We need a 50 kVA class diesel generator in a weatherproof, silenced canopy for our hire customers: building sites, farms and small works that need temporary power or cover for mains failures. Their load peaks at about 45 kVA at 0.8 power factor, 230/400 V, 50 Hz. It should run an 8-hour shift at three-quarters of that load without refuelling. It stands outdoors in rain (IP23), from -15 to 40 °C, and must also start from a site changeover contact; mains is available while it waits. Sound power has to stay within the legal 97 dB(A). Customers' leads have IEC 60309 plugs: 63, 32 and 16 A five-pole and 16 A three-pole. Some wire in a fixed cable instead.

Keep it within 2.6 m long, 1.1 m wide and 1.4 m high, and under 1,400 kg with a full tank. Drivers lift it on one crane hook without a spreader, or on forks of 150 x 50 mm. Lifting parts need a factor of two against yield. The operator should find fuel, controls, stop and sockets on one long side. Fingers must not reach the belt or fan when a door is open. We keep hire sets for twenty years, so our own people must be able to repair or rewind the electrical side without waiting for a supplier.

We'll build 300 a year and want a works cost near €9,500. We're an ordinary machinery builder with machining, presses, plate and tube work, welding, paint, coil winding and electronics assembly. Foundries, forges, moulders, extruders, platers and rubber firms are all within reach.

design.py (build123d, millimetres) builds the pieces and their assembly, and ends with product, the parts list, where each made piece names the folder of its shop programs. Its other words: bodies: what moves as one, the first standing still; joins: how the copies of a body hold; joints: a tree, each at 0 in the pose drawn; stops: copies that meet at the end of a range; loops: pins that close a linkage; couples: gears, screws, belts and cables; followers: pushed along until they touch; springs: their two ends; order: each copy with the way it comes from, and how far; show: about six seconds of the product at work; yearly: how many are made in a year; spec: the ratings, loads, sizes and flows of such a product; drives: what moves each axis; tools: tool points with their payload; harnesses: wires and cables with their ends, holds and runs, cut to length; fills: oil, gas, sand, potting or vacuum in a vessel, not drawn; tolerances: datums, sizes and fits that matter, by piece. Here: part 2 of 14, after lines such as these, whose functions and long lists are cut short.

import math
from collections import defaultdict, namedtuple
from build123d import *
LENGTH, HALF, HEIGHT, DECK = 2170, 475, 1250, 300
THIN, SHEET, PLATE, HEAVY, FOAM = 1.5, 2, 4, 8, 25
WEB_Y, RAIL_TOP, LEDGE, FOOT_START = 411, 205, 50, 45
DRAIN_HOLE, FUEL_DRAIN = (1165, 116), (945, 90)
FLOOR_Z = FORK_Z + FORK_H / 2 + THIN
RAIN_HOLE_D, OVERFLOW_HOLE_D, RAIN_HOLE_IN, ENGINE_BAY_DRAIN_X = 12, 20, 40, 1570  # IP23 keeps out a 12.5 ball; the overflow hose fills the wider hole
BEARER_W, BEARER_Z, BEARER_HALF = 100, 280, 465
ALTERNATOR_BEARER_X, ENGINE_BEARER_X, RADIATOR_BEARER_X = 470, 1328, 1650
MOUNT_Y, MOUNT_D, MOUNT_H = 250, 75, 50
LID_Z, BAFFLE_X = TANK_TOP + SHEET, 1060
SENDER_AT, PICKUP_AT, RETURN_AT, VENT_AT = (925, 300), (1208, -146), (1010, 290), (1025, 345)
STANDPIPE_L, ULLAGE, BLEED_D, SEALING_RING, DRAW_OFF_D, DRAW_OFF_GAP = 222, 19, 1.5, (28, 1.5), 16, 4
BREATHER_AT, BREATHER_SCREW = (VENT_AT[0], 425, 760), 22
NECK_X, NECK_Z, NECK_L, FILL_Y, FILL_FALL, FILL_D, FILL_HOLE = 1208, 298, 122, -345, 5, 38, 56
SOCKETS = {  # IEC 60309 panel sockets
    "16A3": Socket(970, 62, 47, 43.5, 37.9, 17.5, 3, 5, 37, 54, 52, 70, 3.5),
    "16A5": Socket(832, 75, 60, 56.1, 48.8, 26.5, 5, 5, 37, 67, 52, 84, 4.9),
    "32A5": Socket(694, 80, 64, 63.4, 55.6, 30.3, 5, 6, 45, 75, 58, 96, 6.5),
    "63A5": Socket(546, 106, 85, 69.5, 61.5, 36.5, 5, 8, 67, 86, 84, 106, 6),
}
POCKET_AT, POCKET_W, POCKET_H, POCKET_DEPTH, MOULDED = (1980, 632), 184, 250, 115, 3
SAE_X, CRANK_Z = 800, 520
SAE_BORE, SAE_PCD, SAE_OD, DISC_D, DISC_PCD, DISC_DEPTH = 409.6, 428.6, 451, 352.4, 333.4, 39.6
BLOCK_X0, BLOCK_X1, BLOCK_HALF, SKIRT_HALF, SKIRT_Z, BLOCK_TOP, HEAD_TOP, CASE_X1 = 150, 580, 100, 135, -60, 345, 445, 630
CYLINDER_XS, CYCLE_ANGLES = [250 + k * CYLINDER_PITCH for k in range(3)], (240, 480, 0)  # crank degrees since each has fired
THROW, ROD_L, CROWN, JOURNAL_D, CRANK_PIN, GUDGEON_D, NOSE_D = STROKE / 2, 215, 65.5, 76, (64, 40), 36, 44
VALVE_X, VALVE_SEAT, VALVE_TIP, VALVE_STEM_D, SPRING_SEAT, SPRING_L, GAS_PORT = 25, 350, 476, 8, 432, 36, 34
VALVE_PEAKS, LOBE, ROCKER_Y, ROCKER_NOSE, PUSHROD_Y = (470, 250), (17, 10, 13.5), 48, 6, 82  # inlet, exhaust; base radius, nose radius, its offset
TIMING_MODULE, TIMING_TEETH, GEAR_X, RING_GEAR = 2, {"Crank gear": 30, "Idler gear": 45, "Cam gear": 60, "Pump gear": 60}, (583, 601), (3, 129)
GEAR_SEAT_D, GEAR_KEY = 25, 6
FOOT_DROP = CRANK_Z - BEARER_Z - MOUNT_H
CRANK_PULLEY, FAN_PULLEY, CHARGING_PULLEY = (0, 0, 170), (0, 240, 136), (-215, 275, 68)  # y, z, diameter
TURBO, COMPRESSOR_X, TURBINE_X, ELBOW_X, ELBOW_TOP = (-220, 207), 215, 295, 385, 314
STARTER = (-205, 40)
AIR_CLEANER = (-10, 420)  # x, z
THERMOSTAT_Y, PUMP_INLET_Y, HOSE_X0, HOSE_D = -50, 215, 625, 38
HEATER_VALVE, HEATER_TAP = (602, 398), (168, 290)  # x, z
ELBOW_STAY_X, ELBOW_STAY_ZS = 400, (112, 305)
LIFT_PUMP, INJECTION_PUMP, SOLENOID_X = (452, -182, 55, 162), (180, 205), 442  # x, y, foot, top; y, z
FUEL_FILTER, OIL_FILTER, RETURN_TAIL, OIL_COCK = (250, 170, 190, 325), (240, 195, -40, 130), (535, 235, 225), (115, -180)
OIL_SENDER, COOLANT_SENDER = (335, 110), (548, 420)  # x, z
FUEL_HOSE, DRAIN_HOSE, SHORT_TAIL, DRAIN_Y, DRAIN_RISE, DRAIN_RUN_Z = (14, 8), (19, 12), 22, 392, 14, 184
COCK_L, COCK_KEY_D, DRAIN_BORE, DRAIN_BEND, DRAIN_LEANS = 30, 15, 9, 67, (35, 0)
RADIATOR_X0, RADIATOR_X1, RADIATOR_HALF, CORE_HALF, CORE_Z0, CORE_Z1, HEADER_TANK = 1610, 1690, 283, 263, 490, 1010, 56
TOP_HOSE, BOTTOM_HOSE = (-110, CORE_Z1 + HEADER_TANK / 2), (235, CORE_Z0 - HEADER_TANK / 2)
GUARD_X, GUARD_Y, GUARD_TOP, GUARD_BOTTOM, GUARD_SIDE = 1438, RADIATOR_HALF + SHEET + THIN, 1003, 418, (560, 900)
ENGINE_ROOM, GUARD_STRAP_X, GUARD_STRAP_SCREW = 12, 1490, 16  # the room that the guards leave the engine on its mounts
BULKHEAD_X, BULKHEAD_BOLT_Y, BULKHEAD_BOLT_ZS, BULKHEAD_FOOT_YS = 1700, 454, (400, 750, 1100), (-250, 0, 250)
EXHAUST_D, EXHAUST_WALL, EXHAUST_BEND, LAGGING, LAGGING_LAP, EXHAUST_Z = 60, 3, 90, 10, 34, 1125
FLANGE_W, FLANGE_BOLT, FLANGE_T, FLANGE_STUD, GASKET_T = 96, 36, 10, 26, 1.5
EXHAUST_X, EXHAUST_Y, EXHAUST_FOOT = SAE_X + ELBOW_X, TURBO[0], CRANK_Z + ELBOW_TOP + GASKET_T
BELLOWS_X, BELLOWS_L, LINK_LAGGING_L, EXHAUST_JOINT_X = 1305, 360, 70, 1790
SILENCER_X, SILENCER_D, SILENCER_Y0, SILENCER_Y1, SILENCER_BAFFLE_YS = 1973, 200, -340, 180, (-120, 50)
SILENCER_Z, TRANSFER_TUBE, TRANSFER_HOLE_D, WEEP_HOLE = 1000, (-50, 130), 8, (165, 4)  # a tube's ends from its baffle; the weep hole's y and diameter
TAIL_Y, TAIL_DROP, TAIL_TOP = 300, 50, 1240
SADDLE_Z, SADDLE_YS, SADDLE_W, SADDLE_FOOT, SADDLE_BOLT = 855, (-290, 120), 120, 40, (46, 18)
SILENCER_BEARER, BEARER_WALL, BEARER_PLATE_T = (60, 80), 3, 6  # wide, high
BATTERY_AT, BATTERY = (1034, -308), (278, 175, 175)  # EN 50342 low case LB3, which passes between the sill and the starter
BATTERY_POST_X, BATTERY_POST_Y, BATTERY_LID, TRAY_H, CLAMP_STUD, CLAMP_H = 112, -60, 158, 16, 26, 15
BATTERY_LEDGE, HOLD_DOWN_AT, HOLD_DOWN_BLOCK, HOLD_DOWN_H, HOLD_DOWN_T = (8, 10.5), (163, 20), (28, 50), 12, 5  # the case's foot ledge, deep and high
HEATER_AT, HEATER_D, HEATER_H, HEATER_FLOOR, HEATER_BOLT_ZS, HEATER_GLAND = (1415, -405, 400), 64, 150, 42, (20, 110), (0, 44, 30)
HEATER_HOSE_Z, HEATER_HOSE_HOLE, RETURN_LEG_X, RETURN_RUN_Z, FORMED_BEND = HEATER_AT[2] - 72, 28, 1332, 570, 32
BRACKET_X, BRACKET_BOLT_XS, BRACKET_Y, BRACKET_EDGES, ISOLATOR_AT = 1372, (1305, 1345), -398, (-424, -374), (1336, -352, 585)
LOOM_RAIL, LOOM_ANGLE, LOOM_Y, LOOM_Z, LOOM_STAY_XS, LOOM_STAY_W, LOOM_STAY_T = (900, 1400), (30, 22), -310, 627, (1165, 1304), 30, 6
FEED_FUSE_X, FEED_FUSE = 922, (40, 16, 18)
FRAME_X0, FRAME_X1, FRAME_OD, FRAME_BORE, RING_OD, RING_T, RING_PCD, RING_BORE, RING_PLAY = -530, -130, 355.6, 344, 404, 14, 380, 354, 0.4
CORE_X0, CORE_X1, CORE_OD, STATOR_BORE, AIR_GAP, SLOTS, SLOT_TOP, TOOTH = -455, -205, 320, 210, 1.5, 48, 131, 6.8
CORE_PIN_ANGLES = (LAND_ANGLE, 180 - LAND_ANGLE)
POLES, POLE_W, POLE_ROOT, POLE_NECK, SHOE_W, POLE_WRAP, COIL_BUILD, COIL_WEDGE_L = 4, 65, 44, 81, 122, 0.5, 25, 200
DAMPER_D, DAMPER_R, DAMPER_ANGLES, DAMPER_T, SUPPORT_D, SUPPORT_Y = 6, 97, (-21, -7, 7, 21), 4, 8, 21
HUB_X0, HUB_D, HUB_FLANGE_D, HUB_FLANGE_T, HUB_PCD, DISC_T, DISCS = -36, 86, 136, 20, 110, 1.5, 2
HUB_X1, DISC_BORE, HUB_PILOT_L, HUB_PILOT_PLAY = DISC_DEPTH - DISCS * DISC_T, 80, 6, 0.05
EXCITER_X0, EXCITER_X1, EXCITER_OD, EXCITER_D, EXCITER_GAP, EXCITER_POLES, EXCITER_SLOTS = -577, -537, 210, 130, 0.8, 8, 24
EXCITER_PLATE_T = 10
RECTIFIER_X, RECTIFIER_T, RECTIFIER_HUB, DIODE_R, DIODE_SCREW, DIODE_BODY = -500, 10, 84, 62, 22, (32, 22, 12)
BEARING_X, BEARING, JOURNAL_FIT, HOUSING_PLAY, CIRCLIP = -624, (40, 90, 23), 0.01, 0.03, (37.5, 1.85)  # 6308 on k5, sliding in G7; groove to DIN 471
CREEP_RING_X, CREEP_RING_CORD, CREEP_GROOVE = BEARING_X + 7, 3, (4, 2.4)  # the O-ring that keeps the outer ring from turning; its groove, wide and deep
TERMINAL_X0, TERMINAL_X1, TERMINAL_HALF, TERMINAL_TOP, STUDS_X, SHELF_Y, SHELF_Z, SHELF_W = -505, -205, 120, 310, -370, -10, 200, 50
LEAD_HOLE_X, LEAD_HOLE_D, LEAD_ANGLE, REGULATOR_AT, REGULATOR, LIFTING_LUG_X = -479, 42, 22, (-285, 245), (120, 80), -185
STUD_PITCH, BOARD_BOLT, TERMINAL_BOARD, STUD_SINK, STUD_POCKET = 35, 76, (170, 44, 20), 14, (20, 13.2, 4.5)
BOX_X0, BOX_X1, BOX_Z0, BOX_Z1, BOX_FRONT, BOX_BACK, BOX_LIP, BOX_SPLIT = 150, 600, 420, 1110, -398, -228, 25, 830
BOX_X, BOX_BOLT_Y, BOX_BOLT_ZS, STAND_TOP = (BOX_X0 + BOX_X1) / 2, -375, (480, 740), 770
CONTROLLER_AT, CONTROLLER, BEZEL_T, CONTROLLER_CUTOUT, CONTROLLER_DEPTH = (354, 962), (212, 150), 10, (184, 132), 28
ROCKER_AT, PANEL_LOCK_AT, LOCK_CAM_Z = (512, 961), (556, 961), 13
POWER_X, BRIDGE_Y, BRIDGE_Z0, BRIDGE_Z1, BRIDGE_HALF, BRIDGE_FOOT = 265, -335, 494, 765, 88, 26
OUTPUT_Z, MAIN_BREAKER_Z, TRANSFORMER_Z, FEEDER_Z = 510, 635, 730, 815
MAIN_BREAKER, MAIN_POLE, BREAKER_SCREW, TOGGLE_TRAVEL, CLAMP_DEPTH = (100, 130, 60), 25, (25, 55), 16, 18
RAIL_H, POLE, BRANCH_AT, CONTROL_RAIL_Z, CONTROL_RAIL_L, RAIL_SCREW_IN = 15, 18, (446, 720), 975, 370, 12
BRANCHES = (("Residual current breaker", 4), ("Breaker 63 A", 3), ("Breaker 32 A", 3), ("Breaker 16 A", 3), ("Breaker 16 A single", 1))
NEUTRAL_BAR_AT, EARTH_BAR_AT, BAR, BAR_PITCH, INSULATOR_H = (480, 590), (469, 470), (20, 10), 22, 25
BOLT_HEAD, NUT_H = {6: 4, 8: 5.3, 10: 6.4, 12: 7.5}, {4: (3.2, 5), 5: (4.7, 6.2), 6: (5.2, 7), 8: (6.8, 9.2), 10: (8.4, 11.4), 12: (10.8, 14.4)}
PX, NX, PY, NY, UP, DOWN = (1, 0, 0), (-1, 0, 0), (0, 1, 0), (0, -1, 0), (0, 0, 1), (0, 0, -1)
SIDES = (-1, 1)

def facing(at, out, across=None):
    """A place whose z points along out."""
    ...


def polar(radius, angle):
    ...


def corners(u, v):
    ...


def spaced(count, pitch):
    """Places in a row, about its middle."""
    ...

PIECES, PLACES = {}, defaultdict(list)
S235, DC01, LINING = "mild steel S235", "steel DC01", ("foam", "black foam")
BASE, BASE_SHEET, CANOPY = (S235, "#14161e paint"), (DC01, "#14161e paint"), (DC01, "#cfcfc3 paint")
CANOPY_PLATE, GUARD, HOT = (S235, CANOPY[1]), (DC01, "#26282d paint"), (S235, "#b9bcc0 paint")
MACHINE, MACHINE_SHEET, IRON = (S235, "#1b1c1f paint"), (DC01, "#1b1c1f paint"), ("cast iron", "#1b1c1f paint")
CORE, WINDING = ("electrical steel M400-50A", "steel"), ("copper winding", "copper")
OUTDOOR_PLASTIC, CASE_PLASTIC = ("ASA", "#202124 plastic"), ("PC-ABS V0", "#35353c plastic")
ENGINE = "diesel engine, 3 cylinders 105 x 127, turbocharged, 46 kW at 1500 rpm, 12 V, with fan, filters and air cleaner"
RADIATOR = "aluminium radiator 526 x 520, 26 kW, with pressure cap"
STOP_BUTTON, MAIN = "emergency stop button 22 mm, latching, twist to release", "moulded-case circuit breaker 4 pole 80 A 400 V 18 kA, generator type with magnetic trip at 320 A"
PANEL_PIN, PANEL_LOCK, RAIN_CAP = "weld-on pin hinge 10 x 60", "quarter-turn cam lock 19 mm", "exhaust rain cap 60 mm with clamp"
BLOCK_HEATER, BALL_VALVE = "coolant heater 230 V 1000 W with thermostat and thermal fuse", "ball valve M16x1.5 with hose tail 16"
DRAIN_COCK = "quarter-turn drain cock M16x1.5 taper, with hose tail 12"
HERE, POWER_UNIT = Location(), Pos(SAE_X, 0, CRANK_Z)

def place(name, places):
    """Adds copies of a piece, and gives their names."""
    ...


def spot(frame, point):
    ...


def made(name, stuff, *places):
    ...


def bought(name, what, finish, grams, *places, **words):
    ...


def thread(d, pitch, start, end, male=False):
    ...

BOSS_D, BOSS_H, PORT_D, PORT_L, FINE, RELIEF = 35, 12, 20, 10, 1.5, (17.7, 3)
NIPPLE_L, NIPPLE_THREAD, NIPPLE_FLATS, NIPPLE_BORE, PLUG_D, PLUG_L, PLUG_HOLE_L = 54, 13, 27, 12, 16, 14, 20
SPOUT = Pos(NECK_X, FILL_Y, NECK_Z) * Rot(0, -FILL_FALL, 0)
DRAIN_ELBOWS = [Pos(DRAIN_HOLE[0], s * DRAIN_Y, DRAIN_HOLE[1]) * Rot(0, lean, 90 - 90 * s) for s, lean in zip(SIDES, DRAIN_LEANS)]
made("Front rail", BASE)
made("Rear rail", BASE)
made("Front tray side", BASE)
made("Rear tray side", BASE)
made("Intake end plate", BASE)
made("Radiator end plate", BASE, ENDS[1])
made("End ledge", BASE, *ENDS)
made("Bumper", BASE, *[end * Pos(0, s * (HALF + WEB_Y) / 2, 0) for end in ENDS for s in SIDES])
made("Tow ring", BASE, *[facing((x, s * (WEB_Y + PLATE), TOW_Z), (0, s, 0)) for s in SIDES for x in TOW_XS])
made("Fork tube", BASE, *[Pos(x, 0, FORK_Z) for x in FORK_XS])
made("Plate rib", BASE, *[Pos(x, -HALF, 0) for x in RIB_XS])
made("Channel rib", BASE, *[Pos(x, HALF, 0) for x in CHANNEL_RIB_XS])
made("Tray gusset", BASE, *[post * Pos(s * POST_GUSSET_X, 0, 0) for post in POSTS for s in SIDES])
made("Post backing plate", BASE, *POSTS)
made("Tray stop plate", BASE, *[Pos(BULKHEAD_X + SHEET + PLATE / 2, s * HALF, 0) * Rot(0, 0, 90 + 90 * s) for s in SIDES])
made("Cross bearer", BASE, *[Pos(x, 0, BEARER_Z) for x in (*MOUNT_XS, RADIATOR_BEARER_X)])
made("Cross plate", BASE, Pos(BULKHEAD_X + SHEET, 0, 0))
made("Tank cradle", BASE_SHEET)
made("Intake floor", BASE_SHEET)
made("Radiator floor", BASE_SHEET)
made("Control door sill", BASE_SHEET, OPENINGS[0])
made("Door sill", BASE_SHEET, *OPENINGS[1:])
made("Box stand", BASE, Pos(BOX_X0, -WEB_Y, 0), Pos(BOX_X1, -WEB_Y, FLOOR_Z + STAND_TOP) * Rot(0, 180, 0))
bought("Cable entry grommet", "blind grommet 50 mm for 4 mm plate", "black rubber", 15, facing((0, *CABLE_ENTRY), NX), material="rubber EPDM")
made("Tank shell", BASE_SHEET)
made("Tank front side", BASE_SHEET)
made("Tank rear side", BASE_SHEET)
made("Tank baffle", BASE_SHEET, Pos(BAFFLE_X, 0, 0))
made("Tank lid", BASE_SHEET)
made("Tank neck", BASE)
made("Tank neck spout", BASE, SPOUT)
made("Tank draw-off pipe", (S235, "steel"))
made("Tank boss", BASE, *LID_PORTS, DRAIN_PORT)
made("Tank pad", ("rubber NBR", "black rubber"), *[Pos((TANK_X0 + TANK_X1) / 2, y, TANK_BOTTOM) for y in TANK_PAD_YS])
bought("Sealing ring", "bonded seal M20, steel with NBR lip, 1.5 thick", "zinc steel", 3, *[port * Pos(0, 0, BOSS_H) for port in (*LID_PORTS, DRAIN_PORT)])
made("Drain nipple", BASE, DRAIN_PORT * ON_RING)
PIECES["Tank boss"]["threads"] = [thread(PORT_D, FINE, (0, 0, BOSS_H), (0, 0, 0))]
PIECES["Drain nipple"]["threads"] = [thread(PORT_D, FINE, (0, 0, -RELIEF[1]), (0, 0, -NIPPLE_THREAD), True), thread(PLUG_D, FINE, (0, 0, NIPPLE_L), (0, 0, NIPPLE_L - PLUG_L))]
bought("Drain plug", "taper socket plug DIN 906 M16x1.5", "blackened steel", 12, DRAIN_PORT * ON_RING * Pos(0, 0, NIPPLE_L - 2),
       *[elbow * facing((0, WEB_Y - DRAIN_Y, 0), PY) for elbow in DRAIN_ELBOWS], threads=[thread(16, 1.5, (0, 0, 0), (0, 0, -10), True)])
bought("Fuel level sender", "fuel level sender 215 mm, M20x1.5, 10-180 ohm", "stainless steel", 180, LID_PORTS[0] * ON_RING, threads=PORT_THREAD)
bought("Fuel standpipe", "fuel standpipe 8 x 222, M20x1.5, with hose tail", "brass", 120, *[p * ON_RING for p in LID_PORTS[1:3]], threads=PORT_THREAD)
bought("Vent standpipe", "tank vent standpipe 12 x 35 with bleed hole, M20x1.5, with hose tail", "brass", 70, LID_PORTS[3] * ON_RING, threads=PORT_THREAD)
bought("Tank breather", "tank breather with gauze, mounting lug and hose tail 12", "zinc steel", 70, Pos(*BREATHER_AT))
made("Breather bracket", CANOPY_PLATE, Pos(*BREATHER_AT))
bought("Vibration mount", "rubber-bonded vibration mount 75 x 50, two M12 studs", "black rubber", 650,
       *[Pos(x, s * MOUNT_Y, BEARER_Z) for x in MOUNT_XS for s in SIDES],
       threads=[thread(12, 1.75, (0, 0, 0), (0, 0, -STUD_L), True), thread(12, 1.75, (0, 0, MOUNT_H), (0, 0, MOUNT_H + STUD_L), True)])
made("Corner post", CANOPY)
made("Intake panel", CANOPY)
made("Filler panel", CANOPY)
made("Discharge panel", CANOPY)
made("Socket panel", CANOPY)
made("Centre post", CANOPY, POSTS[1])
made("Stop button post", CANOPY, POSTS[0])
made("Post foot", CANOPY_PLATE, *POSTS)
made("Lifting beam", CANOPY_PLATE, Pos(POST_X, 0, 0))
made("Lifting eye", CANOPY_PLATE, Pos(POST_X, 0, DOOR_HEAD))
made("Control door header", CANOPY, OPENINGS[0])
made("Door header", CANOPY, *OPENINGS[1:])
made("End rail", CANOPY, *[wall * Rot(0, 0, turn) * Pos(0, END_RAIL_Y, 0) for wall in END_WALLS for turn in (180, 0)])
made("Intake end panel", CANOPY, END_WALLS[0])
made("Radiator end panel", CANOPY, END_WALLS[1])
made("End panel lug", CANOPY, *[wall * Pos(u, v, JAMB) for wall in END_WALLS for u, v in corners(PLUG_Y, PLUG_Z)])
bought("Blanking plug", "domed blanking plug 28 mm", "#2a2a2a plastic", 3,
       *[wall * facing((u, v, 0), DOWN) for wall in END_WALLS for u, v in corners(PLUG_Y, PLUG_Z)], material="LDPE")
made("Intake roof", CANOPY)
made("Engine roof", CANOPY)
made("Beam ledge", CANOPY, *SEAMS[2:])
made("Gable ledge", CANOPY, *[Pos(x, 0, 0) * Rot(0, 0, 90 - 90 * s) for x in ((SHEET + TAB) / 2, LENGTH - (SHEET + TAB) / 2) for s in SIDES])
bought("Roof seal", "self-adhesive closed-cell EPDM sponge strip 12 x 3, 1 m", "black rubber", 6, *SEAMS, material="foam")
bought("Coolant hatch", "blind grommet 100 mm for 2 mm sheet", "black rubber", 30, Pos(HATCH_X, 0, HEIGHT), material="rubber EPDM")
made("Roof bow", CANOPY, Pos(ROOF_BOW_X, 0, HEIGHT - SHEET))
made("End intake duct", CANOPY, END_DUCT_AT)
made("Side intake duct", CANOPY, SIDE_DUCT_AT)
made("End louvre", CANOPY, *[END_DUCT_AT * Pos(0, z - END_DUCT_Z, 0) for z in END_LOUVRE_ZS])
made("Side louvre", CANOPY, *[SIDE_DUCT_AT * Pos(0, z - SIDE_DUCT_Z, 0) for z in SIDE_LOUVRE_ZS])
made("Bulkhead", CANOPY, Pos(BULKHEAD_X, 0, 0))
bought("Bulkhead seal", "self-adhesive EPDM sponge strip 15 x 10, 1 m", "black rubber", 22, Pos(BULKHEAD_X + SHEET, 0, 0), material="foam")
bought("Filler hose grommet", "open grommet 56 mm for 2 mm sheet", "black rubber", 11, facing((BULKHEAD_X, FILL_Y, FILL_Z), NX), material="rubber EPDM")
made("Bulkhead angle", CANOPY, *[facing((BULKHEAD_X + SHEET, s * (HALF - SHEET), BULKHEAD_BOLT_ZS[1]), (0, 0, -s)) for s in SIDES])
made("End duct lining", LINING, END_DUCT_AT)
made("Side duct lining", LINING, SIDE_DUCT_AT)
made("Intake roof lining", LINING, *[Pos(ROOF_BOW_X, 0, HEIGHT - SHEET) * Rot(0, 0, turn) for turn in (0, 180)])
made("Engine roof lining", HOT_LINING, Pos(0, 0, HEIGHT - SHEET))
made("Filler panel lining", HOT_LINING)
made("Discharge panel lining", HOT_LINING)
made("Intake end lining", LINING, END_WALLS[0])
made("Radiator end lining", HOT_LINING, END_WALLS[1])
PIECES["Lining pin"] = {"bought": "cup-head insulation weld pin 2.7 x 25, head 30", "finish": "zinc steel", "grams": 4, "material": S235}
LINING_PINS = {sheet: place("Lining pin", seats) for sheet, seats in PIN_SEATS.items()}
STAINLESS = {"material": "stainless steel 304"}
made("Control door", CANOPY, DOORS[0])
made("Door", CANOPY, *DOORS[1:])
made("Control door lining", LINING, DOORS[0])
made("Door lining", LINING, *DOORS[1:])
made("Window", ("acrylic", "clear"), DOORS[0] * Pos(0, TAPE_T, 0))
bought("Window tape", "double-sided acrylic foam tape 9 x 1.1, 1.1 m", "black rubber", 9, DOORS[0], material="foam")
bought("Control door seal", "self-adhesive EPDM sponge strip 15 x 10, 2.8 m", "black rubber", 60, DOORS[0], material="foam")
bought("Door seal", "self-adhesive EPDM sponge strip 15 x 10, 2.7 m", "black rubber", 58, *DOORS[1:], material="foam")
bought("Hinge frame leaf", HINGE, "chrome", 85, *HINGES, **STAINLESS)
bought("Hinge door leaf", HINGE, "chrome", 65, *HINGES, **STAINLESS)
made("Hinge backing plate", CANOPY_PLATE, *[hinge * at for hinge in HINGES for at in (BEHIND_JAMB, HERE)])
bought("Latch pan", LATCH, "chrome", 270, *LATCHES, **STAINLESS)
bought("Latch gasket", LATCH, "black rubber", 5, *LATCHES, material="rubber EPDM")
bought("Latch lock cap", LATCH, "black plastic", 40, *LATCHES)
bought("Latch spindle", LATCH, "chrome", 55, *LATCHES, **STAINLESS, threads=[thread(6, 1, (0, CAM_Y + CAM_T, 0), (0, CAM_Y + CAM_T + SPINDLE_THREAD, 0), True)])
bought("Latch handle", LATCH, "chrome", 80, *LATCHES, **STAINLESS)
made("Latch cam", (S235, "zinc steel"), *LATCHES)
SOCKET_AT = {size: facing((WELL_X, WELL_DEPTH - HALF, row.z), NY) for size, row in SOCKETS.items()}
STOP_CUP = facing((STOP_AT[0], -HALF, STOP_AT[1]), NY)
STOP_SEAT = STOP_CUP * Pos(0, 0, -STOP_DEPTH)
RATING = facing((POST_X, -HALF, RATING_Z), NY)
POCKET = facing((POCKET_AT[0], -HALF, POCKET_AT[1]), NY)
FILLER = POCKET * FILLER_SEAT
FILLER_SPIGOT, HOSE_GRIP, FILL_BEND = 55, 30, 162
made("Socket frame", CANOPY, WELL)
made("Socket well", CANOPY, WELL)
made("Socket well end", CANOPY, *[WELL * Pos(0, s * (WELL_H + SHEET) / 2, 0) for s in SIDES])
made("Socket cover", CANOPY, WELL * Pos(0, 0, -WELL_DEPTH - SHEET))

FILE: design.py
for size, row in SOCKETS.items():
    what = f"IEC 60309 panel socket {size[:2]} A {row.poles} pole {230 if row.poles == 3 else 400} V IP67 with sprung lid"
    colour = "#1763b8 plastic" if row.poles == 3 else "#cf1730 plastic"
    bought(f"Socket {size}", what, colour, 4 * row.flange, SOCKET_AT[size], material="PA6")
    bought(f"Socket lid {size}", what, colour, 25, SOCKET_AT[size], material="PA6")
    bought(f"Socket ring {size}", what, "#9aa8c0 plastic" if size == "63A5" else "#ececf0 plastic", 15, SOCKET_AT[size], material="PA6")
made("Stop button cup", OUTDOOR_PLASTIC, STOP_CUP)
bought("Emergency stop body", STOP_BUTTON, "#e8c818 plastic", 30, STOP_SEAT, threads=[thread(22, 1, (0, 0, -MOULDED), (0, 0, -16), True)])
bought("Emergency stop button", STOP_BUTTON, "#d8202c plastic", 15, STOP_SEAT)
bought("Stop contact block", "contact block 2 NC 10 A with ring nut M22x1", "black plastic", 35, STOP_SEAT, threads=[thread(22, 1, (0, 0, -MOULDED), (0, 0, -18))])
made("Rating plate", ("aluminium 5052-H32", "aluminium"), RATING)
made("Filler pocket", ("HDPE", OUTDOOR_PLASTIC[1]), POCKET)
bought("Filler neck", "flanged fuel filler neck 38 mm", "zinc steel", 220, FILLER, threads=[thread(48, 3, (0, 0, 8), (0, 0, 22), True)])
bought("Fuel cap", "locking fuel cap M48x3", "#1763b8 plastic", 110, FILLER, threads=[thread(48, 3, (0, 0, 10), (0, 0, 22))])
bought("Filler hose", "fuel filler hose 38 x 46", "black rubber", 600, material="rubber NBR")

# ---- Engine and its services
ENGINE_PARTS = []


def engine_part(name, finish, grams, *places, **words):
    bought(name, ENGINE, finish, grams, *[POWER_UNIT * at for at in places or [HERE]], **words)
    ENGINE_PARTS.append(name)


def gear_centres(first, second):
    return TIMING_MODULE * (TIMING_TEETH[f"{first} gear"] + TIMING_TEETH[f"{second} gear"]) / 2


def bearing_of(start, end):
    return math.degrees(math.atan2(end[1] - start[1], end[0] - start[0]))


ENGINE_BLACK, PAPER = "#17181b paint", "#d9b25a fabric"
for row in (("Engine block", ENGINE_BLACK, 128000), ("Flywheel housing", ENGINE_BLACK, 30000), ("Cylinder head", ENGINE_BLACK, 40000),
            ("Rocker cover", "#222327 paint", 2000), ("Oil sump", ENGINE_BLACK, 14000), ("Timing case", ENGINE_BLACK, 18000),
            ("Crankshaft", "steel", 72000), ("Camshaft", "steel", 3200), ("Rocker shaft", "steel", 1500), ("Oil pump", "steel", 800), ("Oil strainer", "zinc steel", 400),
            ("Thermostat", "brass", 80), ("Exhaust manifold", "#3b3b3e paint", 6000), ("Turbine housing", "#4a4a4e paint", 5000), ("Turbo rotor", "steel", 300),
            ("Compressor housing", "aluminium", 1500), ("Exhaust elbow", "#4d3630 paint", 3000), ("Charge pipe", "stainless steel", 1200),
            ("Starter motor", "aluminium", 7000), ("Charging alternator", "aluminium", 5000), ("Charging pulley", "zinc steel", 500),
            ("Fan pulley", ENGINE_BLACK, 3000), ("Cooling fan", "black plastic", 1500), ("Injection pump", "aluminium", 7000),
            ("Lift pump", "#c8cac6 plastic", 900), ("Fuel filter", "white paint", 800), ("Oil filter", "white paint", 750), ("Lift pump pipe", "zinc steel", 200),
            ("Filter pipe", "zinc steel", 70), ("Turbo oil pipe", "zinc steel", 40), ("Air cleaner", "black plastic", 2400), ("Air hose", "black rubber", 600),
            ("Fuel filter element", PAPER, 100), ("Oil filter element", PAPER, 150), ("Air filter element", PAPER, 600)):
    engine_part(*row)
# Crank train and valve gear. Each cylinder has its inlet valve toward the flywheel.
CRANK_PINS = [(x, *polar(THROW, 90 - angle)) for x, angle in zip(CYLINDER_XS, CYCLE_ANGLES)]
GUDGEONS = [(x, 0, z + math.sqrt(ROD_L ** 2 - y ** 2)) for x, y, z in CRANK_PINS]
CAMSHAFT = (PUSHROD_Y, INJECTION_PUMP[1] - math.sqrt(gear_centres("Cam", "Pump") ** 2 - (INJECTION_PUMP[0] - PUSHROD_Y) ** 2))
IDLER = polar(gear_centres("Crank", "Idler"), bearing_of((0, 0), CAMSHAFT) + Triangle(a=gear_centres("Idler", "Cam"), b=gear_centres("Crank", "Idler"), c=math.hypot(*CAMSHAFT)).A)
GEAR_AXES = dict(zip(TIMING_TEETH, ((0, 0), IDLER, CAMSHAFT, INJECTION_PUMP)))
LOBES = [(x + s * VALVE_X, (angle - peak) / 2) for x, angle in zip(CYLINDER_XS, CYCLE_ANGLES) for s, peak in zip(SIDES, VALVE_PEAKS)]
CAM_LIFT = LOBE[1] + LOBE[2] - LOBE[0]
LIFTS = [(x, max(0, LOBE[1] + polar(LOBE[2], angle)[0] - LOBE[0])) for x, angle in LOBES]
ROCKER_SHAFT, ROCKER_TAIL, INJECTORS = (ROCKER_Y, VALVE_TIP + ROCKER_NOSE), PUSHROD_Y - ROCKER_Y, [(x + 4, 26) for x in CYLINDER_XS]
engine_part("Connecting rod", "steel", 1700, *[Pos(x, y, z) * Rot(math.degrees(math.asin(y / ROD_L)), 0, 0) for x, y, z in CRANK_PINS])
engine_part("Piston", "aluminium", 1200, *[Pos(*at) for at in GUDGEONS])
engine_part("Gudgeon pin", "steel", 480, *[Pos(*at) for at in GUDGEONS])
engine_part("Pushrod", "steel", 230, *[Pos(x, *CAMSHAFT) * Pos(0, 0, LOBE[0] + lift) for x, lift in LIFTS])
engine_part("Rocker", "steel", 130, *[Pos(x, *ROCKER_SHAFT) * Rot(math.degrees(math.asin(lift / ROCKER_TAIL)), 0, 0) for x, lift in LIFTS])
engine_part("Engine valve", "steel", 130, *[Pos(x, 0, -lift * ROCKER_Y / ROCKER_TAIL) for x, lift in LIFTS])
engine_part("Valve spring", "steel", 50, *[Pos(x, 0, SPRING_SEAT) for x, lift in LIFTS if not lift])
engine_part("Open valve spring", "steel", 50, *[Pos(x, 0, SPRING_SEAT) for x, lift in LIFTS if lift])
engine_part("Injector", "steel", 150, *[Pos(*at, BLOCK_TOP) for at in INJECTORS])
GEAR_STEEL = "case-hardening steel 16MnCr5"
engine_part("Crank gear", "steel", 200, material=GEAR_STEEL)
GEAR_PAIRS, tooth_angle = list(zip(TIMING_TEETH, list(TIMING_TEETH)[1:])), 0
for driver, driven in GEAR_PAIRS:
    line = bearing_of(GEAR_AXES[driver], GEAR_AXES[driven])
    tooth_angle = line + 180 + (180 + (line - tooth_angle) * TIMING_TEETH[driver]) / TIMING_TEETH[driven]
    engine_part(driven, "steel", 22 * TIMING_TEETH[driven], Pos(0, *GEAR_AXES[driven]) * Rot(tooth_angle, 0, 0), material=GEAR_STEEL)
GEAR_KEYS = [POWER_UNIT.inverse() * PLACES[name][0] * Pos(0, 0, seat / 2) for name, seat in (("Crank gear", NOSE_D), ("Cam gear", GEAR_SEAT_D))]
engine_part("Gear key", "steel", 4, *GEAR_KEYS)
bought("Fan belt", "ribbed belt 6PK", "black rubber", 130, POWER_UNIT, material="rubber EPDM")
ENGINE_FEET = [Pos(ENGINE_BEARER_X, s * MOUNT_Y, BEARER_Z + MOUNT_H) * Rot(0, 0, 90 + 90 * s) for s in SIDES]
made("Engine foot", MACHINE, *ENGINE_FEET)
made("Engine foot gusset", MACHINE, *[foot * Pos(s * (BEARER_W / 2 - 6), 0, 0) for foot in ENGINE_FEET for s in SIDES])
bought("Radiator frame", RADIATOR, "#17181b paint", 9000)
bought("Radiator core", RADIATOR, "#55585c paint", 9000)
made("Radiator seal", LINING)
made("Front radiator leg", BASE)
made("Rear radiator leg", BASE)
made("Fan shroud", GUARD)
made("Shroud apron", GUARD)
made("Front fan guard", GUARD)
made("Rear fan guard", GUARD)
made("Front belt guard", GUARD)
made("Rear belt guard", GUARD)
made("Charging alternator guard", GUARD)
made("Guard strap", GUARD, Pos(GUARD_STRAP_X, 0, GUARD_TOP))
bought("Top hose", "formed coolant hose 38 x 46, top", "black rubber", 150, material="rubber EPDM")
bought("Bottom hose", "formed coolant hose 38 x 46, bottom", "black rubber", 150, material="rubber EPDM")
bought("Hose clip", "worm-drive hose clip 32-50", "stainless steel", 11,
       *[facing((x, y, z), PX) for ys, z in (((THERMOSTAT_Y, TOP_HOSE[0]), TOP_HOSE[1]), ((PUMP_INLET_Y, BOTTOM_HOSE[0]), BOTTOM_HOSE[1]))
         for x, y in zip((SAE_X + HOSE_X0 + HOSE_GRIP / 2, RADIATOR_X0 - HOSE_GRIP / 2), ys)],
       SPOUT * facing((NECK_L - HOSE_GRIP / 2, 0, 0), PX), FILLER * Pos(0, 0, HOSE_GRIP / 2 - FILLER_SPIGOT), flexible=True)
BATTERY_SEAT, HEATER = Pos(*BATTERY_AT, LID_Z + SHEET), Pos(*HEATER_AT)
VALVE = POWER_UNIT * facing((HEATER_VALVE[0], -BLOCK_HALF, HEATER_VALVE[1]), NY)
TAP = POWER_UNIT * facing((HEATER_TAP[0], -BLOCK_HALF, HEATER_TAP[1]), NY, UP)  # the second valve, so that the heater comes off a full engine
ISOLATOR, TAIL_L, TAIL_BORE, VALVE_L, VALVE_STEM, BALL_D = Pos(*ISOLATOR_AT), 28, 12, 95, 72, 21
made("Battery tray", BASE_SHEET, BATTERY_SEAT)
HOLD_DOWNS = [BATTERY_SEAT * Pos(s * HOLD_DOWN_AT[0], HOLD_DOWN_AT[1], HOLD_DOWN_H) * Rot(0, 0, 90 + 90 * s) for s in SIDES]  # x toward the battery
made("Hold-down block", BASE, *HOLD_DOWNS)
made("Battery hold-down", (S235, "zinc steel"), *HOLD_DOWNS)
made("Battery pad", ("rubber EPDM", "black rubber"), *HOLD_DOWNS)
bought("Battery", "lead-acid starter battery 12 V 70 Ah, 278 x 175 x 175, plus on the left, with foot ledges", "black plastic", 17500, BATTERY_SEAT)
POST_CLAMPS = {"Positive post clamp": (-1, 19.5), "Negative post clamp": (1, 17.9)}  # end of the battery, and its post's diameter; minus, which comes off first, is in the doorway
for name, (s, _) in POST_CLAMPS.items():
    bought(name, f"battery {name.lower()} with M8 stud", "brass", 55, BATTERY_SEAT * Pos(s * BATTERY_POST_X, BATTERY_POST_Y, BATTERY_LID),
           threads=[thread(8, 1.25, (CLAMP_STUD, 0, CLAMP_H), (CLAMP_STUD, 0, CLAMP_H + 14), True)])
bought("Post boot", "insulating boot for a battery post clamp", "#d8202c plastic", 12, *PLACES["Positive post clamp"], material="PVC", flexible=True)
made("Heater bracket", CANOPY_PLATE)
made("Heater bracket gusset", CANOPY_PLATE, Pos(BRACKET_X - PLATE, BRACKET_EDGES[1], BEARER_Z + PLATE))
bought("Heater hose grommet", "open grommet 28 mm for 4 mm plate", "black rubber", 3, facing((BRACKET_X, HEATER_AT[1], HEATER_HOSE_Z), PX), material="rubber EPDM")
bought("Coolant heater", BLOCK_HEATER, "#b9b48a paint", 800, HEATER)
bought("Heater element", BLOCK_HEATER, "stainless steel", 100, HEATER)
bought("Heater valve", BALL_VALVE, "chrome", 135, VALVE, TAP, threads=[thread(16, 1.5, (0, 0, 0), (0, 0, -10), True)])
bought("Heater valve ball", BALL_VALVE, "chrome", 25, VALVE, TAP)
bought("Heater valve lever", BALL_VALVE, "#1f5fd0 plastic", 25, VALVE, TAP)
for name, (x, z) in (("Cylinder head", HEATER_VALVE), ("Engine block", HEATER_TAP)):
    PIECES[name]["threads"] = [thread(16, 1.5, (x, -BLOCK_HALF, z), (x, 14 - BLOCK_HALF, z))]
bought("Heater flow hose", "heater hose 16 x 24, flow", "#3a3b3e rubber", 250, material="rubber EPDM")
bought("Heater return hose", "heater hose 16 x 24 with a formed U at one end, return", "#3a3b3e rubber", 250, material="rubber EPDM")
bought("Heater hose clip", "worm-drive hose clip 16-27", "stainless steel", 6,
       *[at * Pos(0, 0, start + TAIL_L / 2) for at, start in ((VALVE, VALVE_L), (HEATER, HEATER_H), (HEATER, -TAIL_L), (TAP, VALVE_L))], flexible=True)
bought("Battery isolator", "battery isolator 12 V 250 A with key", "black plastic", 140, ISOLATOR)
bought("Battery isolator key", "battery isolator 12 V 250 A with key", "#e02828 plastic", 15, ISOLATOR)
made("Loom rail", CANOPY, Pos(0, LOOM_Y, LOOM_Z))
made("Loom stay", CANOPY, *[Pos(x, -SKIRT_HALF, LOOM_Z) for x in LOOM_STAY_XS])
bought("Feed fuse holder", "sealed in-line holder with blade fuse 20 A 32 V", "black plastic", 20, facing((FEED_FUSE_X, LOOM_Y + 12, LOOM_Z), DOWN), material="PA6")
STUD_COLLAR, SADDLE_SCREW = 8, 12
ENGINE_STUDS = {  # terminals: the piece, the thread, its root on a collar, its way and its length
    "starter 30": ("Starter motor", 8, (300 + STUD_COLLAR, STARTER[0] - 60, STARTER[1] + 40), PX, 14),
    "starter 50": ("Starter motor", 4, (300 + STUD_COLLAR, STARTER[0] - 42, STARTER[1] + 60), PX, 8),
    "starter 31": ("Starter motor", 8, (375 + STUD_COLLAR, STARTER[0] - 25, STARTER[1] + 10), PX, 14),
    "charger B+": ("Charging alternator", 6, (500 - STUD_COLLAR, CHARGING_PULLEY[0] - 30, CHARGING_PULLEY[1] + 5), NX, 11),
    "charger D+": ("Charging alternator", 4, (500 - STUD_COLLAR, CHARGING_PULLEY[0] - 22, CHARGING_PULLEY[1] - 22), NX, 8),
    "isolator in": ("Battery isolator", 8, (0, -10, -30 - STUD_COLLAR), DOWN, 14),
    "isolator out": ("Battery isolator", 8, (0, 10, -30 - STUD_COLLAR), DOWN, 14),
}

# ---- Small hoses: what each is, its way from tail to tail, and the copies that it joins
FUEL_INLET = spot(POWER_UNIT, (LIFT_PUMP[0], LIFT_PUMP[1] - 10, LIFT_PUMP[2]))
FUEL_OUTLET, STANDPIPE_Z = spot(POWER_UNIT, RETURN_TAIL), LID_Z + BOSS_H + SEALING_RING[1] + 10
RADIATOR_MID, RADIATOR_COCK_Y, OVERFLOW_Y, OVERFLOW_Z = (RADIATOR_X0 + RADIATOR_X1) / 2, -200, 303, CORE_Z1 + HEADER_TANK + 14
DRAIN_ENDS = [spot(elbow, (0, 0, DRAIN_RISE)) for elbow in DRAIN_ELBOWS]
DRAIN_KNEE = spot(DRAIN_ELBOWS[0], (0, 0, (DRAIN_RUN_Z - DRAIN_HOLE[1]) / math.cos(math.radians(DRAIN_LEANS[0]))))
COCKS = {"coolant cock": ("Radiator frame", facing((RADIATOR_MID, RADIATOR_COCK_Y, CORE_Z0 - HEADER_TANK), DOWN, NX)),  # a cock's key points along its x
         "oil cock": ("Oil sump", facing((DRAIN_HOLE[0], OIL_COCK[0], CRANK_Z + OIL_COCK[1]), PY, UP))}
COOLANT_TAIL, OIL_TAIL = (spot(seat, (0, 0, COCK_L)) for _, seat in COCKS.values())
OVERFLOW_END = (ENGINE_BAY_DRAIN_X, WEB_Y - RAIN_HOLE_IN)  # it hangs through a drain hole of the floor
SmallHose = namedtuple("SmallHose", "size rubber bend way ends")

SMALL_HOSES = {
    "Fuel feed hose": SmallHose(FUEL_HOSE, "NBR", 100, [(*PICKUP_AT, STANDPIPE_Z), (*PICKUP_AT, 400), (*FUEL_INLET[:2], 520), FUEL_INLET], ("Fuel standpipe-1", "Lift pump-1")),
    "Fuel return hose": SmallHose(FUEL_HOSE, "NBR", 60, [FUEL_OUTLET, (*FUEL_OUTLET[:2], 670), (*RETURN_AT, 400), (*RETURN_AT, STANDPIPE_Z)], ("Injection pump-1", "Fuel standpipe-2")),
    "Oil drain hose": SmallHose(DRAIN_HOSE, "NBR", DRAIN_BEND, [OIL_TAIL, (OIL_TAIL[0], DRAIN_Y, OIL_TAIL[2]), DRAIN_ENDS[1]], ("Drain cock-2", "Drain elbow-2")),
    "Coolant drain hose": SmallHose(DRAIN_HOSE, "EPDM", DRAIN_BEND, [
        COOLANT_TAIL, (RADIATOR_MID, RADIATOR_COCK_Y, 326), (1560, -260, 305), (1480, -DRAIN_Y, DRAIN_RUN_Z),
        DRAIN_KNEE, DRAIN_ENDS[0]], ("Drain cock-1", "Drain elbow-1")),
    "Overflow hose": SmallHose(FUEL_HOSE, "EPDM", 50, [
        (RADIATOR_MID, 32, OVERFLOW_Z), (RADIATOR_MID, OVERFLOW_Y, OVERFLOW_Z), (RADIATOR_MID, OVERFLOW_Y, 410), (*OVERFLOW_END, 320), (*OVERFLOW_END, FLOOR_Z - 30)], ("Radiator frame-1",)),
    "Tank vent hose": SmallHose(DRAIN_HOSE, "NBR", 190, [(*VENT_AT, STANDPIPE_Z), (*VENT_AT, 380), (*BREATHER_AT[:2], 560), (*BREATHER_AT[:2], BREATHER_AT[2] - PLATE)],
                                ("Vent standpipe-1", "Tank breather-1")),
}
bought("Drain elbow", "weld-on steel elbow, socket M16x1.5 to hose tail 12", BASE[1], 110, *DRAIN_ELBOWS, material=S235,
       threads=[thread(PLUG_D, FINE, (0, WEB_Y - DRAIN_Y, 0), (0, WEB_Y - DRAIN_Y - 12, 0))])
bought("Drain cock", DRAIN_COCK, "chrome", 70, *[seat for _, seat in COCKS.values()], threads=[thread(PLUG_D, FINE, (0, 0, 0), (0, 0, -PORT_L), True)])
bought("Drain cock key", DRAIN_COCK, "#d8202c paint", 20, *PLACES["Drain cock"])
for name, seat in COCKS.values():
    PIECES[name].setdefault("threads", []).append(thread(PLUG_D, FINE, *[spot(PLACES[name][0].inverse() * seat, (0, 0, z)) for z in (0, -PORT_L)]))
for name, row in SMALL_HOSES.items():
    bought(name, f"{row.rubber} hose {row.size[1]} x {row.size[0]}, {name[:-5].lower()}", "black rubber", 100, material=f"rubber {row.rubber}")
SMALL_CLIPS = {"Fuel hose clip": FUEL_HOSE, "Drain hose clip": DRAIN_HOSE}
for name, size in SMALL_CLIPS.items():
    tails = [way for row in SMALL_HOSES.values() if row.size == size for way in (row.way, row.way[::-1])[:len(row.ends)]]
    bought(name, f"worm-drive hose clip {size[1]}-{size[0] + 2}", "stainless steel", 4,
           *[facing(way[0], Vector(way[1][:3]) - Vector(way[0])) * Pos(0, 0, SHORT_TAIL / 2) for way in tails], flexible=True)
bought("Hose holder", "self-adhesive snap clip for 14 mm hose", "black plastic", 3, *[Pos(RADIATOR_MID, OVERFLOW_Y, z) for z in (450, 720)], material="PA6")
AIR_HOSE_WAY = [(AIR_CLEANER[0], -75, AIR_CLEANER[1]), (AIR_CLEANER[0], -175, AIR_CLEANER[1]), (AIR_CLEANER[0] + 70, *TURBO), (COMPRESSOR_X - 30, *TURBO)]
bought("Air hose clip", "worm-drive hose clip 60-80", "stainless steel", 14,
       *[POWER_UNIT * facing(AIR_HOSE_WAY[k], way, DOWN) * Pos(0, 0, 12) for k, way in ((0, NY), (-1, NX))], flexible=True)
SENDERS = (POWER_UNIT * facing((OIL_SENDER[0], SKIRT_HALF, OIL_SENDER[1]), PY), POWER_UNIT * facing((COOLANT_SENDER[0], -BLOCK_HALF, COOLANT_SENDER[1]), NY))
SENDER_THREAD, OIL_SENDER_L, COOLANT_SENDER_L, LEVEL_SENDER_L = [thread(12, 1.5, (0, 0, 0), (0, 0, -10), True)], 52, 26, 26
bought("Oil pressure sender", "oil pressure sender 0-10 bar, 10-184 ohm, M12x1.5", "zinc steel", 110, SENDERS[0], threads=SENDER_THREAD)
bought("Coolant temperature sender", "coolant temperature sender 40-120 C, M12x1.5", "brass", 35, SENDERS[1], threads=SENDER_THREAD)
for name, (x, z), y, way in (("Engine block", OIL_SENDER, SKIRT_HALF, -1), ("Cylinder head", COOLANT_SENDER, -BLOCK_HALF, 1)):
    PIECES[name].setdefault("threads", []).append(thread(12, 1.5, (x, y, z), (x, y + 14 * way, z)))

# ---- Exhaust
EXHAUST_JOINTS = (Pos(EXHAUST_X, EXHAUST_Y, EXHAUST_FOOT), facing((EXHAUST_JOINT_X - GASKET_T, EXHAUST_Y, EXHAUST_Z), NX), facing((EXHAUST_JOINT_X, EXHAUST_Y, EXHAUST_Z), PX))
SILENCER, TAIL = Pos(SILENCER_X, 0, SILENCER_Z), Pos(SILENCER_X, TAIL_Y, TAIL_TOP)
FLAP_PIN = (44, -6)  # x, z
made("Elbow stay", CANOPY_PLATE, POWER_UNIT * Pos(ELBOW_STAY_X, 0, 0))
made("Exhaust flange", HOT, *EXHAUST_JOINTS)
bought("Exhaust gasket", "graphite exhaust gasket 60 mm, four holes", "#55565a paint", 20, *EXHAUST_JOINTS[::2])
ELBOW_STUDS = [(ELBOW_X + u, TURBO[0] + v) for u, v in corners(FLANGE_BOLT, FLANGE_BOLT)]
PIECES["Exhaust elbow"]["threads"] = [thread(8, 1.25, (*at, ELBOW_TOP), (*at, ELBOW_TOP + FLANGE_STUD), True) for at in ELBOW_STUDS]
made("Exhaust riser", HOT)
bought("Exhaust bellows", "exhaust bellows 60 x 360 with weld ends", "stainless steel", 1000, facing((BELLOWS_X, EXHAUST_Y, EXHAUST_Z), PX), **STAINLESS)
made("Exhaust link pipe", HOT, facing((BELLOWS_X + BELLOWS_L, EXHAUST_Y, EXHAUST_Z), PX))
LINK_LAGGING = facing((BELLOWS_X + BELLOWS_L + 5, EXHAUST_Y, EXHAUST_Z), PX)
bought("Exhaust lagging", "glass-fibre exhaust wrap 50 mm, 550 C, 10 m", "#d5d7da fabric", 500, material="fabric")
bought("Link pipe lagging", "push-on glass-fibre sleeve 60 x 10, 550 C, 70 long", "#d5d7da fabric", 70, LINK_LAGGING, material="fabric")
bought("Bellows lagging", "push-on glass-fibre sleeve 76 x 10, 550 C, 350 long", "#d5d7da fabric", 430, *PLACES["Exhaust bellows"], material="fabric")
made("Pipe collar", CANOPY, Pos(BULKHEAD_X, EXHAUST_Y, EXHAUST_Z))
bought("Lagging band", "worm-drive hose clip 70-90", "stainless steel", 15, facing((EXHAUST_X, EXHAUST_Y, EXHAUST_FOOT + 20), UP, PY),
       facing((BELLOWS_X - 15, EXHAUST_Y, EXHAUST_Z), PX), *[LINK_LAGGING * Pos(0, 0, z) for z in (10, LINK_LAGGING_L - 10)], flexible=True)
made("Silencer shell", HOT, SILENCER)
made("Silencer blind end", HOT, SILENCER * Pos(0, SILENCER_Y0, 0))
made("Silencer outlet end", HOT, SILENCER * Pos(0, SILENCER_Y1, 0))
made("Silencer baffle", HOT, *[SILENCER * Pos(0, y, 0) * Rot(turn, 0, 0) for y, turn in zip(SILENCER_BAFFLE_YS, (0, 180))])
made("Silencer transfer tube", HOT, *[baffle * Pos(0, 0, -TAIL_DROP) for baffle in PLACES["Silencer baffle"]])
made("Silencer inlet pipe", HOT, SILENCER)
made("Tail pipe", HOT, SILENCER)
made("Silencer saddle", HOT, *[Pos(SILENCER_X, y, SADDLE_Z) for y in SADDLE_YS])
SILENCER_BEARER_Z = SADDLE_Z - BEARER_PLATE_T - SILENCER_BEARER[1] / 2
made("Silencer bearer", CANOPY_PLATE, Pos(SILENCER_X, 0, SILENCER_BEARER_Z))
made("Bearer end plate", CANOPY_PLATE, *[Pos(SILENCER_X, s * (HALF - SHEET), SILENCER_BEARER_Z) * Rot(0, 0, 90 + 90 * s) for s in SIDES])
made("Saddle pad", CANOPY_PLATE, *PLACES["Silencer saddle"])
bought("Rain cap collar", RAIN_CAP, "zinc steel", 110, TAIL)
bought("Rain cap flap", RAIN_CAP, "zinc steel", 80, TAIL)

# ---- Alternator
FOOT_X, TERMINAL_X = ALTERNATOR_BEARER_X - SAE_X, (TERMINAL_X0 + TERMINAL_X1) / 2
REGULATOR_SEAT = POWER_UNIT * facing((REGULATOR_AT[0], TERMINAL_HALF - SHEET, REGULATOR_AT[1]), NY)
REGULATOR_HOLES, FUSE_PEG, REGULATOR_RISE = corners(REGULATOR[0] / 2 - 7, REGULATOR[1] / 2 - 7), (-33, 22), 10
CASE_ROOM, CASE_H, CASE_FLANGE, CASE_SCREW, CASE_POST_D = (REGULATOR[0] + 6, REGULATOR[1] + 6), 20, (130, 116), (45, 52), 9
LID_GASKET_T, LID_GAP = 3, 2  # the terminal box's sponge gasket is squeezed by a third
RECTIFIER_SEATS = [POWER_UNIT * Rot(turn, 0, 0) * facing((RECTIFIER_X, 0, DIODE_R), NX, UP) for turn in (0, 180)]
SLOT_PLACES = [POWER_UNIT * Rot(k * 360 / SLOTS, 0, 0) for k in range(SLOTS)]
POLE_PLACES = [POWER_UNIT * Rot(k * 360 / POLES, 0, 0) * Pos((CORE_X0 + CORE_X1) / 2, 0, 0) for k in range(POLES)]
DAMPER_BARS, SUPPORT_BARS = [polar(DAMPER_R, 90 + angle) for angle in DAMPER_ANGLES], [(s * SUPPORT_Y, POLE_NECK + SUPPORT_D / 2) for s in SIDES]
LAMINATE, PULTRUDED = ("G10 laminate", "#b8b070 plastic"), ("pultruded GRP", "#d8cf9a plastic")
made("Stator frame", MACHINE, POWER_UNIT)
made("Shield ring", MACHINE, POWER_UNIT * Pos(FRAME_X0, 0, 0))
made("Adaptor ring", MACHINE, POWER_UNIT * Pos(FRAME_X1 - RING_T, 0, 0))
made("Alternator foot", MACHINE, POWER_UNIT * Pos(FOOT_X, 0, -FOOT_DROP))
made("Alternator saddle", MACHINE, *[POWER_UNIT * Pos(FOOT_X + s * 40, 0, 0) * Rot(0, 0, turn) for turn in (180, 0) for s in SIDES])
made("Alternator lifting lug", MACHINE, POWER_UNIT * Pos(LIFTING_LUG_X, 0, 0))
made("Stator core", CORE, POWER_UNIT)
CORE_PINS = [Rot(angle, 0, 0) * facing(((CORE_X0 + CORE_X1) / 2, FRAME_OD / 2, 0), PY) for angle in CORE_PIN_ANGLES]
bought("Core pin", "spring pin ISO 8752 10 x 16", "blackened steel", 6, *[POWER_UNIT * at for at in CORE_PINS], material="spring steel")
made("Slot liner", ("aramid paper", "#efe6c8 plastic"), *SLOT_PLACES)
made("Slot wedge", LAMINATE, *SLOT_PLACES)
made("Stator winding", WINDING, POWER_UNIT)
made("Adaptor", IRON, POWER_UNIT)
made("Outlet screen", MACHINE_SHEET, POWER_UNIT, POWER_UNIT * Rot(180, 0, 0))
made("End shield", IRON, POWER_UNIT)
made("Inlet screen", MACHINE_SHEET, POWER_UNIT)
made("Bearing cap", MACHINE, POWER_UNIT)
made("Rotor shaft", ("steel C45", "steel"), POWER_UNIT)
made("Rotor core", CORE, POWER_UNIT)
made("Damper plate", ("aluminium 1350", "aluminium"), *[POWER_UNIT * Pos(x, 0, 0) for x in (CORE_X0 - DAMPER_T, CORE_X1)])
made("Damper bar", ("aluminium 1350", "aluminium"), *[pole * Pos(0, *at) for pole in POLE_PLACES for at in DAMPER_BARS])
made("Pole collar", ("aramid paper", "#efe6c8 plastic"), *[pole * Rot(0, 0, turn) for turn in (0, 180) for pole in POLE_PLACES])
made("Pole wrap", ("insulation winding", "#efe6c8 plastic"), *POLE_PLACES)
made("Field coil", WINDING, *POLE_PLACES)
made("Coil support bar", PULTRUDED, *[pole * Pos(0, *at) for pole in POLE_PLACES for at in SUPPORT_BARS])
made("Coil wedge", PULTRUDED, *POLE_PLACES)
made("Rotor fan", ("aluminium A356", "aluminium"), POWER_UNIT)
made("Coupling hub", ("steel C45", "blackened steel"), POWER_UNIT)
made("Coupling disc", ("spring steel", "blackened steel"), *[POWER_UNIT * Pos(HUB_X1 + k * DISC_T, 0, 0) for k in range(DISCS)])
made("Disc clamp ring", (S235, "zinc steel"), POWER_UNIT * Pos(DISC_DEPTH, 0, 0))
bought("Shaft key", "parallel key DIN 6885 A 16 x 10 x 110", "steel", 135, POWER_UNIT, material="steel C45")
made("Exciter stator core", ("steel C45", "steel"), *[POWER_UNIT * Pos(x, 0, 0) for x in range(EXCITER_X0, EXCITER_X1, EXCITER_PLATE_T)])
made("Exciter field coil", WINDING, *[POWER_UNIT * Rot(k * 360 / EXCITER_POLES, 0, 0) * Pos((EXCITER_X0 + EXCITER_X1) / 2, 0, 0) for k in range(EXCITER_POLES)])
made("Exciter pole wrap", ("insulation winding", "#efe6c8 plastic"), *PLACES["Exciter field coil"])
made("Exciter rotor core", CORE, POWER_UNIT)
made("Exciter slot liner", ("aramid paper", "#efe6c8 plastic"), *[POWER_UNIT * Rot(k * 360 / EXCITER_SLOTS, 0, 0) for k in range(EXCITER_SLOTS)])
made("Exciter rotor winding", WINDING, POWER_UNIT)
made("Rectifier carrier", ("aluminium 6061-T6", "aluminium"), POWER_UNIT)
bought("Rotating rectifier", "six-diode bridge 35 A 1600 V with varistor, insulated base", "black plastic", 38, RECTIFIER_SEATS[0])
made("Balance weight", (S235, "zinc steel"), RECTIFIER_SEATS[1])
bought("Circlip", "circlip DIN 471 40 x 1.75", "blackened steel", 6, POWER_UNIT * facing((BEARING_X, 0, 0), NX), material="spring steel", flexible=True)
for name in ("Bearing inner ring", "Bearing outer ring"):
    PIECES[name] = {"bought": "BEARING 6308"}  # 2RS, C3: sealed and greased for life
    place(name, [POWER_UNIT * facing((BEARING_X, 0, 0), PX)])
bought("Bearing O-ring", "ORING 90x3", "black rubber", 3, POWER_UNIT * facing((CREEP_RING_X, 0, 0), PX), material="rubber FKM")
LEAD_WAY = Rot(-LEAD_ANGLE, 0, 0) * Pos(LEAD_HOLE_X, 0, 0)
bought("Lead bush", "silicone edge strip for 6 mm plate, 130 long", "#a5301f rubber", 3, POWER_UNIT * LEAD_WAY, material="silicone")
made("Terminal box end", MACHINE_SHEET, *[POWER_UNIT * Pos(x, 0, 0) for x in (TERMINAL_X0, TERMINAL_X1 - SHEET)])
made("Terminal box front", MACHINE_SHEET, POWER_UNIT * Pos(TERMINAL_X, 0, 0))
made("Terminal box back", MACHINE_SHEET, POWER_UNIT * Pos(TERMINAL_X, 0, 0) * Rot(0, 0, 180))

made("Terminal box lid", MACHINE_SHEET, POWER_UNIT * Pos(TERMINAL_X, 0, TERMINAL_TOP + LID_GAP))
made("Terminal box gasket", ("foam", "black rubber"), *PLACES["Terminal box lid"])
made("Terminal shelf", MACHINE, POWER_UNIT * Pos(TERMINAL_X, SHELF_Y, SHELF_Z))
made("Regulator board", ("FR4", "green"), REGULATOR_SEAT * Pos(0, 0, REGULATOR_RISE))
bought("Regulator case", "flanged potting box 130 x 90 x 20 with four board posts, flame-retardant", "black plastic", 65, REGULATOR_SEAT, material="PBT-GF30 V0")

# ---- Control box. Frames of its devices: x along the set, y up, z toward the door.
PANEL_Y, BACK_Y = BOX_FRONT - SHEET, BOX_BACK - SHEET
CONTROLLER_SEAT = facing((CONTROLLER_AT[0], PANEL_Y, CONTROLLER_AT[1]), NY)
LOCK_SEAT = facing((PANEL_LOCK_AT[0], PANEL_Y, PANEL_LOCK_AT[1]), NY)
ROCKER_SEAT = facing((ROCKER_AT[0], PANEL_Y, ROCKER_AT[1]), NY)
OUTPUT_SEAT, BREAKER_SEAT, TRANSFORMER_SEAT = (facing((POWER_X, BRIDGE_Y, z), NY) for z in (OUTPUT_Z, MAIN_BREAKER_Z, TRANSFORMER_Z))
BRANCH_RAIL, CONTROL_RAIL = facing((BRANCH_AT[0], BRIDGE_Y - RAIL_H, BRANCH_AT[1]), NY), facing((BOX_X, BACK_Y - RAIL_H, CONTROL_RAIL_Z), NY)
TERMINAL_BOARDS = (POWER_UNIT * Pos(STUDS_X, SHELF_Y, SHELF_Z), OUTPUT_SEAT)
TERMINAL_BOARD_T, STUD_XS, POLE_XS = TERMINAL_BOARD[2], spaced(4, STUD_PITCH), spaced(4, MAIN_POLE)
LUG_Z = TERMINAL_BOARD_T + NUT_H[8][0]
EARTH_BAR, NEUTRAL_BAR = facing((EARTH_BAR_AT[0], BACK_Y, EARTH_BAR_AT[1]), NY), facing((NEUTRAL_BAR_AT[0], BACK_Y - INSULATOR_H, NEUTRAL_BAR_AT[1]), NY)
EARTH_XS, NEUTRAL_XS = spaced(9, BAR_PITCH), spaced(7, BAR_PITCH)  # the outer two hold the bar
BRANCH_ROW = POLE * sum(poles for _, poles in BRANCHES)
RAIL_BRACKET_X = BRANCH_AT[0] + BRANCH_ROW / 2 - RAIL_SCREW_IN


def side_by_side(din_rail, widths):
    return [din_rail * Pos(sum(widths[:k]) + (wide - sum(widths)) / 2, 0, 0) for k, wide in enumerate(widths)]
